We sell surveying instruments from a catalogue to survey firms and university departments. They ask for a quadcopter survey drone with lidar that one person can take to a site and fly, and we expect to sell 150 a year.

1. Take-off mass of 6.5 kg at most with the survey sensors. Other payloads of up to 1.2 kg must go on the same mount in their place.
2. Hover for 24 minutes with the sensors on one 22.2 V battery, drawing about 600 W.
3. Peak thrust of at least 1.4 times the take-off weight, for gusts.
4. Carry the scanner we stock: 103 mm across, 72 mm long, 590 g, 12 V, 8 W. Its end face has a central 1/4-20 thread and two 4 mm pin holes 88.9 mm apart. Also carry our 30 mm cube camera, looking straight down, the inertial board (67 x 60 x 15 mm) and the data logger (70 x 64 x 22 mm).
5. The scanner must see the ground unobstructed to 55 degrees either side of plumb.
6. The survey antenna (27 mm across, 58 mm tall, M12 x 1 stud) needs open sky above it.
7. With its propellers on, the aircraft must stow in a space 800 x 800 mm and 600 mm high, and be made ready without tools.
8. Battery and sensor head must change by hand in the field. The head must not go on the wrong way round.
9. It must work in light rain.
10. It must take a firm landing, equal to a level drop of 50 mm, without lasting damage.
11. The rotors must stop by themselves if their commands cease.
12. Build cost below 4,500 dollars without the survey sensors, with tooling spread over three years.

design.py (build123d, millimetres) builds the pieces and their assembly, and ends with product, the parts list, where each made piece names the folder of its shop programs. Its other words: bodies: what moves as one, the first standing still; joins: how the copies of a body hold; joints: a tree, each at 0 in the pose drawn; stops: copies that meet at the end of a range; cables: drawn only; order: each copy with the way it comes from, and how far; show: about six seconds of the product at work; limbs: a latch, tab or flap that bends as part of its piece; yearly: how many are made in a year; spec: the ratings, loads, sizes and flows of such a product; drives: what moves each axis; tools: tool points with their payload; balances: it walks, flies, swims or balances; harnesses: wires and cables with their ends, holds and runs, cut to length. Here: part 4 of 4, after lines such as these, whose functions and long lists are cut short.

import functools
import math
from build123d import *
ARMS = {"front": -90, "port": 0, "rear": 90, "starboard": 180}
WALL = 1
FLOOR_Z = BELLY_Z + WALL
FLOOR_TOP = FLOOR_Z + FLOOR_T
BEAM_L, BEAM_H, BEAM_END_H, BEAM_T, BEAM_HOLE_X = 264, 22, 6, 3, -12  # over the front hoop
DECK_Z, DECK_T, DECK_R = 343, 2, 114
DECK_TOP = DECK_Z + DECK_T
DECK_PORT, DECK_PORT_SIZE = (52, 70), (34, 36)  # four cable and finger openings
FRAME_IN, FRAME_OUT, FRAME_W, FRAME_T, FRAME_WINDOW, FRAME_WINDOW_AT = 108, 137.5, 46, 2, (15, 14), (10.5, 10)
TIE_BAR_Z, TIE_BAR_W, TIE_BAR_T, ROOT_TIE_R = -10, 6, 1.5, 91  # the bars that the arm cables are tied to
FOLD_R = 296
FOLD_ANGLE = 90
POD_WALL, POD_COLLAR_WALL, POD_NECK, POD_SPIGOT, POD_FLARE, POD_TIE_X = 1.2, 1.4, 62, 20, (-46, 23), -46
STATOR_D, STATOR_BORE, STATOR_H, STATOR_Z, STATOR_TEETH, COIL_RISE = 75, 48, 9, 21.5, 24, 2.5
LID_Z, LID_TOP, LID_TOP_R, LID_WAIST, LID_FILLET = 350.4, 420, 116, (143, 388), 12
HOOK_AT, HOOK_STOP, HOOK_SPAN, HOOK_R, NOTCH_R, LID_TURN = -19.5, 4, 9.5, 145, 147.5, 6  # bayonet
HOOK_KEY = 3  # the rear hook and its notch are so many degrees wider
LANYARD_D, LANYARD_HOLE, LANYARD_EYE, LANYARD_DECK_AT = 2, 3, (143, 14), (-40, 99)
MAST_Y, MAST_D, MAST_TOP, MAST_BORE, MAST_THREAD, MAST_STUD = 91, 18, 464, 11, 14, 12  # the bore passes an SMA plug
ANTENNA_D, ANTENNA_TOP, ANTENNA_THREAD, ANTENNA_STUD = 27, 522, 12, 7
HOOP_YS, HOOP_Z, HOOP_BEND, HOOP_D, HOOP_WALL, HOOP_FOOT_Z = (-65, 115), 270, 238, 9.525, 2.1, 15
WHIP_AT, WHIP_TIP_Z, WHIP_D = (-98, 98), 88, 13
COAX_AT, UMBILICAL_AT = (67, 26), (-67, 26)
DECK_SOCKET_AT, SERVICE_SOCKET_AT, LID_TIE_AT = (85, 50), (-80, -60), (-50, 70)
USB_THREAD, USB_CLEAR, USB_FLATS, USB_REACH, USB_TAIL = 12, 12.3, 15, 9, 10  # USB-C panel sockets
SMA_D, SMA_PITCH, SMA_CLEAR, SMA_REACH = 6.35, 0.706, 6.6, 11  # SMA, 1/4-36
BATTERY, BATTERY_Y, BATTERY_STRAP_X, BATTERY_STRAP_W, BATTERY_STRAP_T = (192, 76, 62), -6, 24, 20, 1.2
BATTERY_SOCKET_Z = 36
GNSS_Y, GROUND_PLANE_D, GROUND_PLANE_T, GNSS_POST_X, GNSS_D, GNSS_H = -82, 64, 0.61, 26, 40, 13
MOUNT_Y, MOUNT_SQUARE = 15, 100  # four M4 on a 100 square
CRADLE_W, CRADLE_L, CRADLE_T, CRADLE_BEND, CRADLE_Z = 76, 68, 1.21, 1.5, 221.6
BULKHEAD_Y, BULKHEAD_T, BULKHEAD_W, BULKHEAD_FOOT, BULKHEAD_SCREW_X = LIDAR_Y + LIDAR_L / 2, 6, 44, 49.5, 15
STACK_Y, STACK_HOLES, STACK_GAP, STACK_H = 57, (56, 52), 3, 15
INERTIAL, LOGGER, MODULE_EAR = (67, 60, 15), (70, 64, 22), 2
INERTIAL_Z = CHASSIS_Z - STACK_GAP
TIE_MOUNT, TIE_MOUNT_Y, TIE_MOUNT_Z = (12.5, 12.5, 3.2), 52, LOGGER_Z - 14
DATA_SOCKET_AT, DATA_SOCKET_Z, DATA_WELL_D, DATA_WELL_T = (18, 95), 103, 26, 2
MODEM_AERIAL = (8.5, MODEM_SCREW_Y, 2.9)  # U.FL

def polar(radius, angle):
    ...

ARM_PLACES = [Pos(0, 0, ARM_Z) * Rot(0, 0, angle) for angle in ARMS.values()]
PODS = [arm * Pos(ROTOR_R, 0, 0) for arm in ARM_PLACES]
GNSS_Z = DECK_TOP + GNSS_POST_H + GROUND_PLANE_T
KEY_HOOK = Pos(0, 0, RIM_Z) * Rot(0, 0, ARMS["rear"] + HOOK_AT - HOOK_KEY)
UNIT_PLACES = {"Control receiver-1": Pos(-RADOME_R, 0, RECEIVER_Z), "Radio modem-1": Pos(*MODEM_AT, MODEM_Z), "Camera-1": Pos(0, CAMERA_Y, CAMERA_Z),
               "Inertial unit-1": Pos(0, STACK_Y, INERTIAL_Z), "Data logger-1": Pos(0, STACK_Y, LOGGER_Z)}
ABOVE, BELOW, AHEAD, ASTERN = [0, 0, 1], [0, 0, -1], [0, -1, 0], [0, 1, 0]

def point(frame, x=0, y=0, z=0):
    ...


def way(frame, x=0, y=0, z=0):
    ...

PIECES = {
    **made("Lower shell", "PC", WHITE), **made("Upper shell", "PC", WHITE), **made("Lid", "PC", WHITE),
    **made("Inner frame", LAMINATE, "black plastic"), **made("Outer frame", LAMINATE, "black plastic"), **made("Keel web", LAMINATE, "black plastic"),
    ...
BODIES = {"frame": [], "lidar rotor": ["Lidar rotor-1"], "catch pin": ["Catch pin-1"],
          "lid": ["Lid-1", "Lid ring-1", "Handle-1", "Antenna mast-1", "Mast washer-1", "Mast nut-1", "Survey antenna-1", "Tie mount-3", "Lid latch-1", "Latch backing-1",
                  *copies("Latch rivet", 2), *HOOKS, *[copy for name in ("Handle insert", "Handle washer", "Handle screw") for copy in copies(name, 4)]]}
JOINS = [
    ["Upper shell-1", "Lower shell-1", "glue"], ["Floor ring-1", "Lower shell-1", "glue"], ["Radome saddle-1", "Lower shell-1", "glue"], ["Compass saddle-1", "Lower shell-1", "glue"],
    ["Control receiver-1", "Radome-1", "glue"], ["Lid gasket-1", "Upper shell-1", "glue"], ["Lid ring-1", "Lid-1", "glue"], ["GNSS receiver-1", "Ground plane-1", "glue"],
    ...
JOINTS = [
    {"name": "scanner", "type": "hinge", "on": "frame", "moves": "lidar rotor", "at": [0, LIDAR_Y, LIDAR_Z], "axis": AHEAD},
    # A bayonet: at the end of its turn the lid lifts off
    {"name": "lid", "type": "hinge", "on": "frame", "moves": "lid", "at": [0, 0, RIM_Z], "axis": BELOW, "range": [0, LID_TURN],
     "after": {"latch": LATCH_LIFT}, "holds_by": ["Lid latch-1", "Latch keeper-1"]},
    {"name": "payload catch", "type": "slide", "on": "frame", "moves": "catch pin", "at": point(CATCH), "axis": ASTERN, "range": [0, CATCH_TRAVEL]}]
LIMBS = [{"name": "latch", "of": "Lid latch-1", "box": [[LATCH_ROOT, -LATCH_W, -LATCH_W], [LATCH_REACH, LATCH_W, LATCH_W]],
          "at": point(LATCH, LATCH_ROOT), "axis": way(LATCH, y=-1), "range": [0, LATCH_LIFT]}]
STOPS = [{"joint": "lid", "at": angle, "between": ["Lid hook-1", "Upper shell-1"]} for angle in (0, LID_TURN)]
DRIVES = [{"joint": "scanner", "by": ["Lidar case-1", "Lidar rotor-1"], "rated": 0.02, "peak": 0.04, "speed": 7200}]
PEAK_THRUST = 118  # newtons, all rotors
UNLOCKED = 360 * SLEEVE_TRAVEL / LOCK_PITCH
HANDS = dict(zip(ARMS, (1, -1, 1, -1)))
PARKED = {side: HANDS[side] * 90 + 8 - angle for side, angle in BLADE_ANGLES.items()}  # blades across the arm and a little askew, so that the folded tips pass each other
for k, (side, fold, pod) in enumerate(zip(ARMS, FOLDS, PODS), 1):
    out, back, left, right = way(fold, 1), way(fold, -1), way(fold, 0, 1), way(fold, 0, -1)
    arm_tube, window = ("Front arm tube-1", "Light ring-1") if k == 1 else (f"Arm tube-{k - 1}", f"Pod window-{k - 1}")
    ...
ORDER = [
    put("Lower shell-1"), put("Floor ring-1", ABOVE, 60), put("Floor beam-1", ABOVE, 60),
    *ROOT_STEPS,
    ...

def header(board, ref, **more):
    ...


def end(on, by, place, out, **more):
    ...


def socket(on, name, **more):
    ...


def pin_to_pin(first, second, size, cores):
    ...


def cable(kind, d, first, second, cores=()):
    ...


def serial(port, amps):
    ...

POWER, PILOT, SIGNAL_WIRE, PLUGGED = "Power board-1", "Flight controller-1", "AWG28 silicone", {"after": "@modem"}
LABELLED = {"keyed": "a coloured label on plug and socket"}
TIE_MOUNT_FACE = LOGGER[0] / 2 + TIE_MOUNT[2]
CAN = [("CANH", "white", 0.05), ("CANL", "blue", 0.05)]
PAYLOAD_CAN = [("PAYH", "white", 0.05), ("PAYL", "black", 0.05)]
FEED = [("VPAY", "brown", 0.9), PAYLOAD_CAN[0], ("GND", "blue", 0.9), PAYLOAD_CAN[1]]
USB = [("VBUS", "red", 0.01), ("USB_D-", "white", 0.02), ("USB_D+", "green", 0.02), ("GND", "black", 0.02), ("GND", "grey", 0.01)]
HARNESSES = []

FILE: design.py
for k, (side, arm, pod) in enumerate(zip(ARMS, ARM_PLACES, PODS), 1):
    controller, bundle_z = f"Motor controller-{k}", TIE_BAR_Z + 3
    HARNESSES += [
        {"name": f"{side.title()} arm", "after": controller,
         "ends": {"power": header(POWER, f"J{2 * k - 1}", **PLUGGED), "bus": header(POWER, f"J{2 * k}", **PLUGGED), "pads": header(controller, "J1"), "node": header(controller, "J2")},
         "holds": {"root": {"tie": f"Deck bracket-{k}", "at": point(arm, ROOT_TIE_R, 0, bundle_z), "along": way(arm, 1), **PLUGGED},
                   "neck": {"tie": f"Tie bar-{k}", "at": point(pod, POD_TIE_X, 0, bundle_z), "along": way(arm, 1), **PLUGGED}},
         "runs": [["power", 65, point(arm, 50, 0, 5), point(arm, 66, 0, 3), "root"],
                  ["bus", 60, point(arm, 52, 11, -10), "root"],
                  {"via": ["root", 405, point(arm, FOLD_R - 20), point(arm, FOLD_R + 25), "neck"], "cover": "braid"},
                  ["neck", 30, point(pod, -30, 0, -7), "pads"], ["neck", 33, point(pod, -33, -6, -2), "node"]],  # the jacket is stripped past the tie
         "wires": [[f"VARM{k}>VBAT", "power.2", "pads.1", "AWG16 silicone red", 8], ["GND", "power.1", "pads.2", "AWG16 silicone black", 8]],
         "cables": cable("3x0.08 screened twisted-pair flex cable", 2.2, "bus", "node", [*CAN, ("GND", "black", 0.05)])},
        {"name": f"{side.title()} motor", **PLUGGED,
         "ends": {"bridge": header(controller, "J3"), "coils": end(f"Stator-{k}", "lead", point(pod, 0, 32, STATOR_Z - COIL_RISE), BELOW, row=way(arm, 1), pitch=2.5)},
         "runs": [["bridge", 105, point(pod, 8, 42, -12), point(pod, 26, 30, -6), point(pod, 22, 14, 0), point(pod, 5, 20, 3), "coils"]],
         "wires": pin_to_pin("bridge", "coils", "AWG16 silicone", [("U", "yellow", 11), ("V", "red", 11), ("W", "black", 11)])}]

HARNESSES += [
    {"name": "Battery", "after": POWER,  # soldered on the bench
     "ends": {"pack": end("Battery-1", "XT90", (DECK_PORT[0], BATTERY_Y + BATTERY[1] / 2 + 2, DECK_TOP + BATTERY_SOCKET_Z), ASTERN, row=[1, 0, 0], after="Battery strap-1"),
              "pads": header(POWER, "J9")},
     "runs": [["pack", 120, [52, 74, 364], [48, 72, 344], [30, 54, 318], "pads"]],
     "wires": pin_to_pin("pack", "pads", "AWG10 silicone", [("PACK", "red", 33), ("GND", "black", 33)])},
    {"name": "Avionics", **PLUGGED, "ends": {"power": header(POWER, "J10"), "pilot": header(PILOT, "J1")},
     "runs": [["power", 55, [27, -45, 316], [19, -35, 326], "pilot"]],
     "wires": pin_to_pin("power", "pilot", SIGNAL_WIRE, [*2 * [("+5V", "red", 0.4)], *CAN, *PAYLOAD_CAN, ("VSENSE", "yellow", 0.01), ("ISENSE", "green", 0.01), *2 * [("GND", "black", 0.4)]])},

    {"name": "Compass", "after": "Fold seal-4", "ends": {"pilot": header(PILOT, "J2", **PLUGGED), "compass": header("Compass board-1", "J1")},
     "holds": {"floor": {"by": "tape", "on": "Lower shell-1", "at": [BEAM_HOLE_X, -86, FLOOR_Z + 1.6], "along": AHEAD, **PLUGGED}},
     "runs": [{"via": ["pilot", 85, [-14, -36, 322], [BEAM_HOLE_X, HOOP_YS[0], FLOOR_TOP + BEAM_H / 2], "floor",
                       130, [-10.5, -FRAME_IN, 291], [-10.5, -FRAME_OUT, 294], [-2, -172, 299], [0, -180, 292], "compass"],
               "cover": "sleeve"}],
     "wires": pin_to_pin("pilot", "compass", SIGNAL_WIRE, [("+3V3", "red", 0.01), ("SCL", "yellow", 0.01), ("SDA", "green", 0.01), ("GND", "black", 0.01)])},
    {"name": "Control receiver", "after": "Fold seal-4", "ends": {"pilot": header(PILOT, "J3", **PLUGGED, **LABELLED), "receiver": socket("Control receiver-1", "receiver")},
     "holds": {"floor": {"by": "tape", "on": "Lower shell-1", "at": [-83, 11, FLOOR_Z + 1.6], "along": [-1, 0, 0], **PLUGGED}},
     "runs": [{"via": ["pilot", 85, [-36, 12, 322], [-58, 12, 300], "floor", 148, [-FRAME_IN, 10.5, 290], [-FRAME_OUT, 10.5, 294], [-192, 1, 301], [-202, 0, 296], "receiver"],
               "cover": "sleeve"}],
     "wires": pin_to_pin("pilot", "receiver", SIGNAL_WIRE, serial("RC", 0.1))},
    {"name": "Modem", **PLUGGED, "ends": {"pilot": header(PILOT, "J4", **LABELLED), "modem": socket("Radio modem-1", "modem")},
     "runs": [["pilot", 85, [-28, 34, 325], [-64, 42, 314], "modem"]], "wires": pin_to_pin("pilot", "modem", SIGNAL_WIRE, serial("MODEM", 0.4))},
    {"name": "Whip", **PLUGGED,
     "ends": {"modem": end("Radio modem-1", "U.FL", point(UNIT_PLACES["Radio modem-1"], *MODEM_AERIAL), ABOVE, exit=ASTERN),
              "whip": end("Whip socket-1", "lead", (*WHIP_AT, FLOOR_TOP + 6), ABOVE)},
     "runs": [["modem", 65, [-76, 96, 298], [-86, 102, 310], [-97, 99, 303], "whip"]], "cables": cable("coax", 1.13, "modem", "whip")},
    {"name": "GNSS", **PLUGGED,
     "ends": {"pilot": header(PILOT, "J5", **LABELLED), "puck": end("GNSS receiver-1", "lead", point(Pos(0, GNSS_Y, GNSS_Z + 4), *polar(GNSS_D / 2, 30)), (*polar(1, 30), 0))},
     "holds": {"post": {"tie": "Antenna post-2", "at": [GNSS_POST_X + 4.5, GNSS_Y, GNSS_Z - 16], "along": ABOVE, "after": "GNSS receiver-1"}},
     "runs": [{"via": ["pilot", 142, [36, -24, 328], [52, -52, 324], [44, -74, 344], "post", 55, [39, -77, 398], [33, -65, 408], "puck"], "cover": "sleeve"}],
     "wires": pin_to_pin("pilot", "puck", SIGNAL_WIRE, serial("GNSS", 0.06))},
    {"name": "Survey antenna", "after": "Umbilical plug-1",
     "ends": {"antenna": end("Survey antenna-1", "lead", (0, MAST_Y, MAST_TOP - ANTENNA_STUD), BELOW),
              "deck": end("Deck socket-1", "SMA", (*DECK_SOCKET_AT, DECK_Z + SMA_REACH), ABOVE)},
     "holds": {"lid": {"tie": "Tie mount-3", "at": [*LID_TIE_AT, LID_TOP - WALL - TIE_MOUNT[2] - 0.9], "along": [-1, 0, 0]},
               "rim": {"tie": "Battery deck-1", "at": [*polar(DECK_R - 4, 55), DECK_TOP + 1], "along": [*polar(1, 55 - 90), 0]}},
     "runs": [["antenna", 125, [0, MAST_Y, 406], [-14, 82, 396], "lid",
               520, [-88, 66, 396], [-80, 100, 372], [-20, 118, 368], [22, 92, 364], [5, 52, 360], [-50, 44, 356], [-80, 66, 352], [-50, 100, 350], [10, 112, 350], "rim",
               125, [100, 68, 356], [100, 70, 385], [88, 56, 394], "deck"]],
     "cables": cable("coax", 1.8, "antenna", "deck")},
    {"name": "Service socket", **PLUGGED,
     "ends": {"pilot": header(PILOT, "J7"), "deck": end("USB socket-1", "lead", (*SERVICE_SOCKET_AT, DECK_Z - USB_TAIL), BELOW)},
     "runs": [["pilot", 112, [-40, -25, 333], [-66, -48, 315], "deck"]], "cables": cable("5x0.08 screened twisted-pair cable", 3, "pilot", "deck", USB)},
    {"name": "Deck coax", **PLUGGED,
     "ends": {"deck": end("Deck socket-1", "lead", (*DECK_SOCKET_AT, DECK_Z - 6), BELOW), "belly": end("Coax feedthrough-1", "SMA", (*COAX_AT, FLOOR_Z + 9), ABOVE)},
     "runs": [["deck", 115, [88, 60, 312], [74, 68, 304], [66, 50, 316], [67, 34, 323], "belly"]], "cables": cable("coax", 1.8, "deck", "belly")},
    {"name": "Payload feed", **PLUGGED,
     "ends": {"power": header(POWER, "J11"), "cups": end("Umbilical socket-1", "solder", (*UMBILICAL_AT, FLOOR_Z + 7), ABOVE, row=ASTERN, pitch=1.8)},
     "runs": [["power", 50, [-50, 26, 311], [-63, 26, 308], "cups"]], "wires": pin_to_pin("power", "cups", "AWG24 silicone", FEED)},
    {"name": "Umbilical", "after": "Bulkhead screw-1",
     "ends": {"belly": end("Umbilical socket-1", "M8 4", (*UMBILICAL_AT, FLOOR_Z - 36), BELOW, drawn="Umbilical plug-1", after="Umbilical plug-1"),
              "logger": socket("Data logger-1", "logger feed")},
     "holds": {"relief": {"tie": "Tie mount-1", "at": [-TIE_MOUNT_FACE - 2, TIE_MOUNT_Y, TIE_MOUNT_Z], "along": BELOW}},
     "runs": [["belly", 88, [-50, 47, 203], "relief", 78, [-20, 58, 139], "logger"]], "cables": cable("4x0.14 white screened twisted-pair cable", 4, "belly", "logger", FEED)},
    {"name": "Payload coax", "after": "Bulkhead screw-1",
     "ends": {"belly": end("Coax feedthrough-1", "SMA", (*COAX_AT, FLOOR_Z - SMA_REACH), BELOW, after="Lock screw-1"),
              "inertial": end("Inertial unit-1", "U.FL", (INERTIAL[0] / 2, STACK_Y + 14, INERTIAL_Z - 6), [1, 0, 0], exit=BELOW)},
     "holds": {"relief": {"tie": "Tie mount-2", "at": [TIE_MOUNT_FACE + 0.9, TIE_MOUNT_Y, TIE_MOUNT_Z], "along": ASTERN}},
     "runs": [["belly", 106, [53, 42, 206], [45, 36, 181], "relief", 37, [37, 65, 176], "inertial"]], "cables": cable("coax", 1.8, "belly", "inertial")},
    {"name": "Lidar", "after": "Bulkhead screw-1",
     "ends": {"logger": socket("Data logger-1", "logger lidar"), "lidar": end("Lidar case-1", "lead", (30, BULKHEAD_Y, 123), ASTERN)},
     "runs": [["logger", 76, [24, 58, 129], "lidar"]],
     "cables": cable("8x0.08 screened twisted-pair cable", 4.6, "logger", "lidar", [
         ("+12V", "red", 0.7), ("GND", "black", 0.7), ("ETH_TX+", "orange", 0.02), ("ETH_TX-", "white", 0.02), ("ETH_RX+", "blue", 0.02), ("ETH_RX-", "grey", 0.02),
         ("PPS", "yellow", 0.01), ("TIME", "green", 0.01)])},
    {"name": "Camera", "after": "Bulkhead screw-1", "ends": {"logger": socket("Data logger-1", "logger camera", **LABELLED), "camera": socket("Camera-1", "camera")},
     "runs": [["logger", 51, [0, 76, 134], "camera"]],
     "cables": cable("6x0.08 screened twisted-pair cable", 3.6, "logger", "camera", [
         ("+5V", "red", 0.4), ("GND", "black", 0.4), ("USB_D+", "green", 0.02), ("USB_D-", "white", 0.02), ("TRIGGER", "yellow", 0.01), ("EVENT", "blue", 0.01)])},
    {"name": "Data socket", "after": "Bulkhead screw-1",
     "ends": {"logger": socket("Data logger-1", "logger data"), "tray": end("USB socket-2", "lead", (*DATA_SOCKET_AT, DATA_SOCKET_Z + USB_TAIL), ABOVE)},
     "runs": [["logger", 115, [-24, 88, 138], [-16, 116, 138], [10, 112, 138], "tray"]], "cables": cable("5x0.08 screened twisted-pair cable", 3, "logger", "tray", USB)},
    {"name": "Inertial unit", "after": "Bulkhead screw-1",
     "ends": {"logger": socket("Data logger-1", "logger inertial", **LABELLED), "inertial": socket("Inertial unit-1", "inertial")},
     "runs": [["logger", 42, [0, 104, 183], "inertial"]],
     "wires": pin_to_pin("logger", "inertial", SIGNAL_WIRE, [
         ("+12V", "red", 0.3), ("GND", "black", 0.3), ("POSE", "green", 0.01), ("SETUP", "white", 0.01), ("PPS", "yellow", 0.01), ("EVENT", "blue", 0.01)])}]

# The open lid hangs on this cord, which is shorter than the free length of the antenna's coax
LANYARD_RIB = KEY_HOOK * Rot(0, 0, HOOK_SPAN + HOOK_KEY)
LANYARD = {"d": LANYARD_D, "finish": "black fabric", "through": [
    ["frame", [*LANYARD_DECK_AT, DECK_Z], ABOVE], ["frame", [-70, 85, 385], [-1, -1, 0]], ["frame", [-55, 42, 385], [1, 0, 0]], ["frame", [10, 42, 385], [1, 0, 0]],
    ["frame", [5, 75, 385], [-1, 0, 0]], ["lid", [-40, 105, 385], ASTERN], ["lid", point(LANYARD_RIB, LANYARD_EYE[0], 0, LANYARD_EYE[1]), way(LANYARD_RIB, y=-1)]]}


def spin(turns, scans):
    return {**{f"{side} rotor": PARKED[side] + HANDS[side] * 360 * turns for side in ARMS}, "scanner": 360 * scans}


product = {
    "name": "Survey quadcopter with lidar",
    "yearly": 150,
    "pieces": PIECES, "bodies": BODIES, "joins": JOINS, "joints": JOINTS, "limbs": LIMBS, "stops": STOPS, "drives": DRIVES, "order": ORDER,
    "harnesses": HARNESSES, "cables": [LANYARD],
    "balances": True,  # it flies
    "tools": [{"on": "Release cradle-1", "at": [0, MOUNT_Y, CRADLE_Z], "payload_kg": 1.2}],  # carried in place of the lidar, not beside it
    "show": [{"move": spin(6, 5), "seconds": 4, "steady": True},
             {"move": {f"{side} lock": UNLOCKED for side in ARMS}, "seconds": 0.8},
             {"move": {f"{side} fold": FOLD_ANGLE for side in ARMS}, "seconds": 1.5}],
    "spec": {"grams": 6500, "size": [None, None, ANTENNA_TOP], "volts": 22.2, "watts": 600, "run_hours": 0.4,
             "loads": [{"on": f"Motor base-{k}", "newtons": PEAK_THRUST / len(ARMS), "way": ABOVE, "at": point(pod, z=STATOR_Z)} for k, pod in enumerate(PODS, 1)]},
}
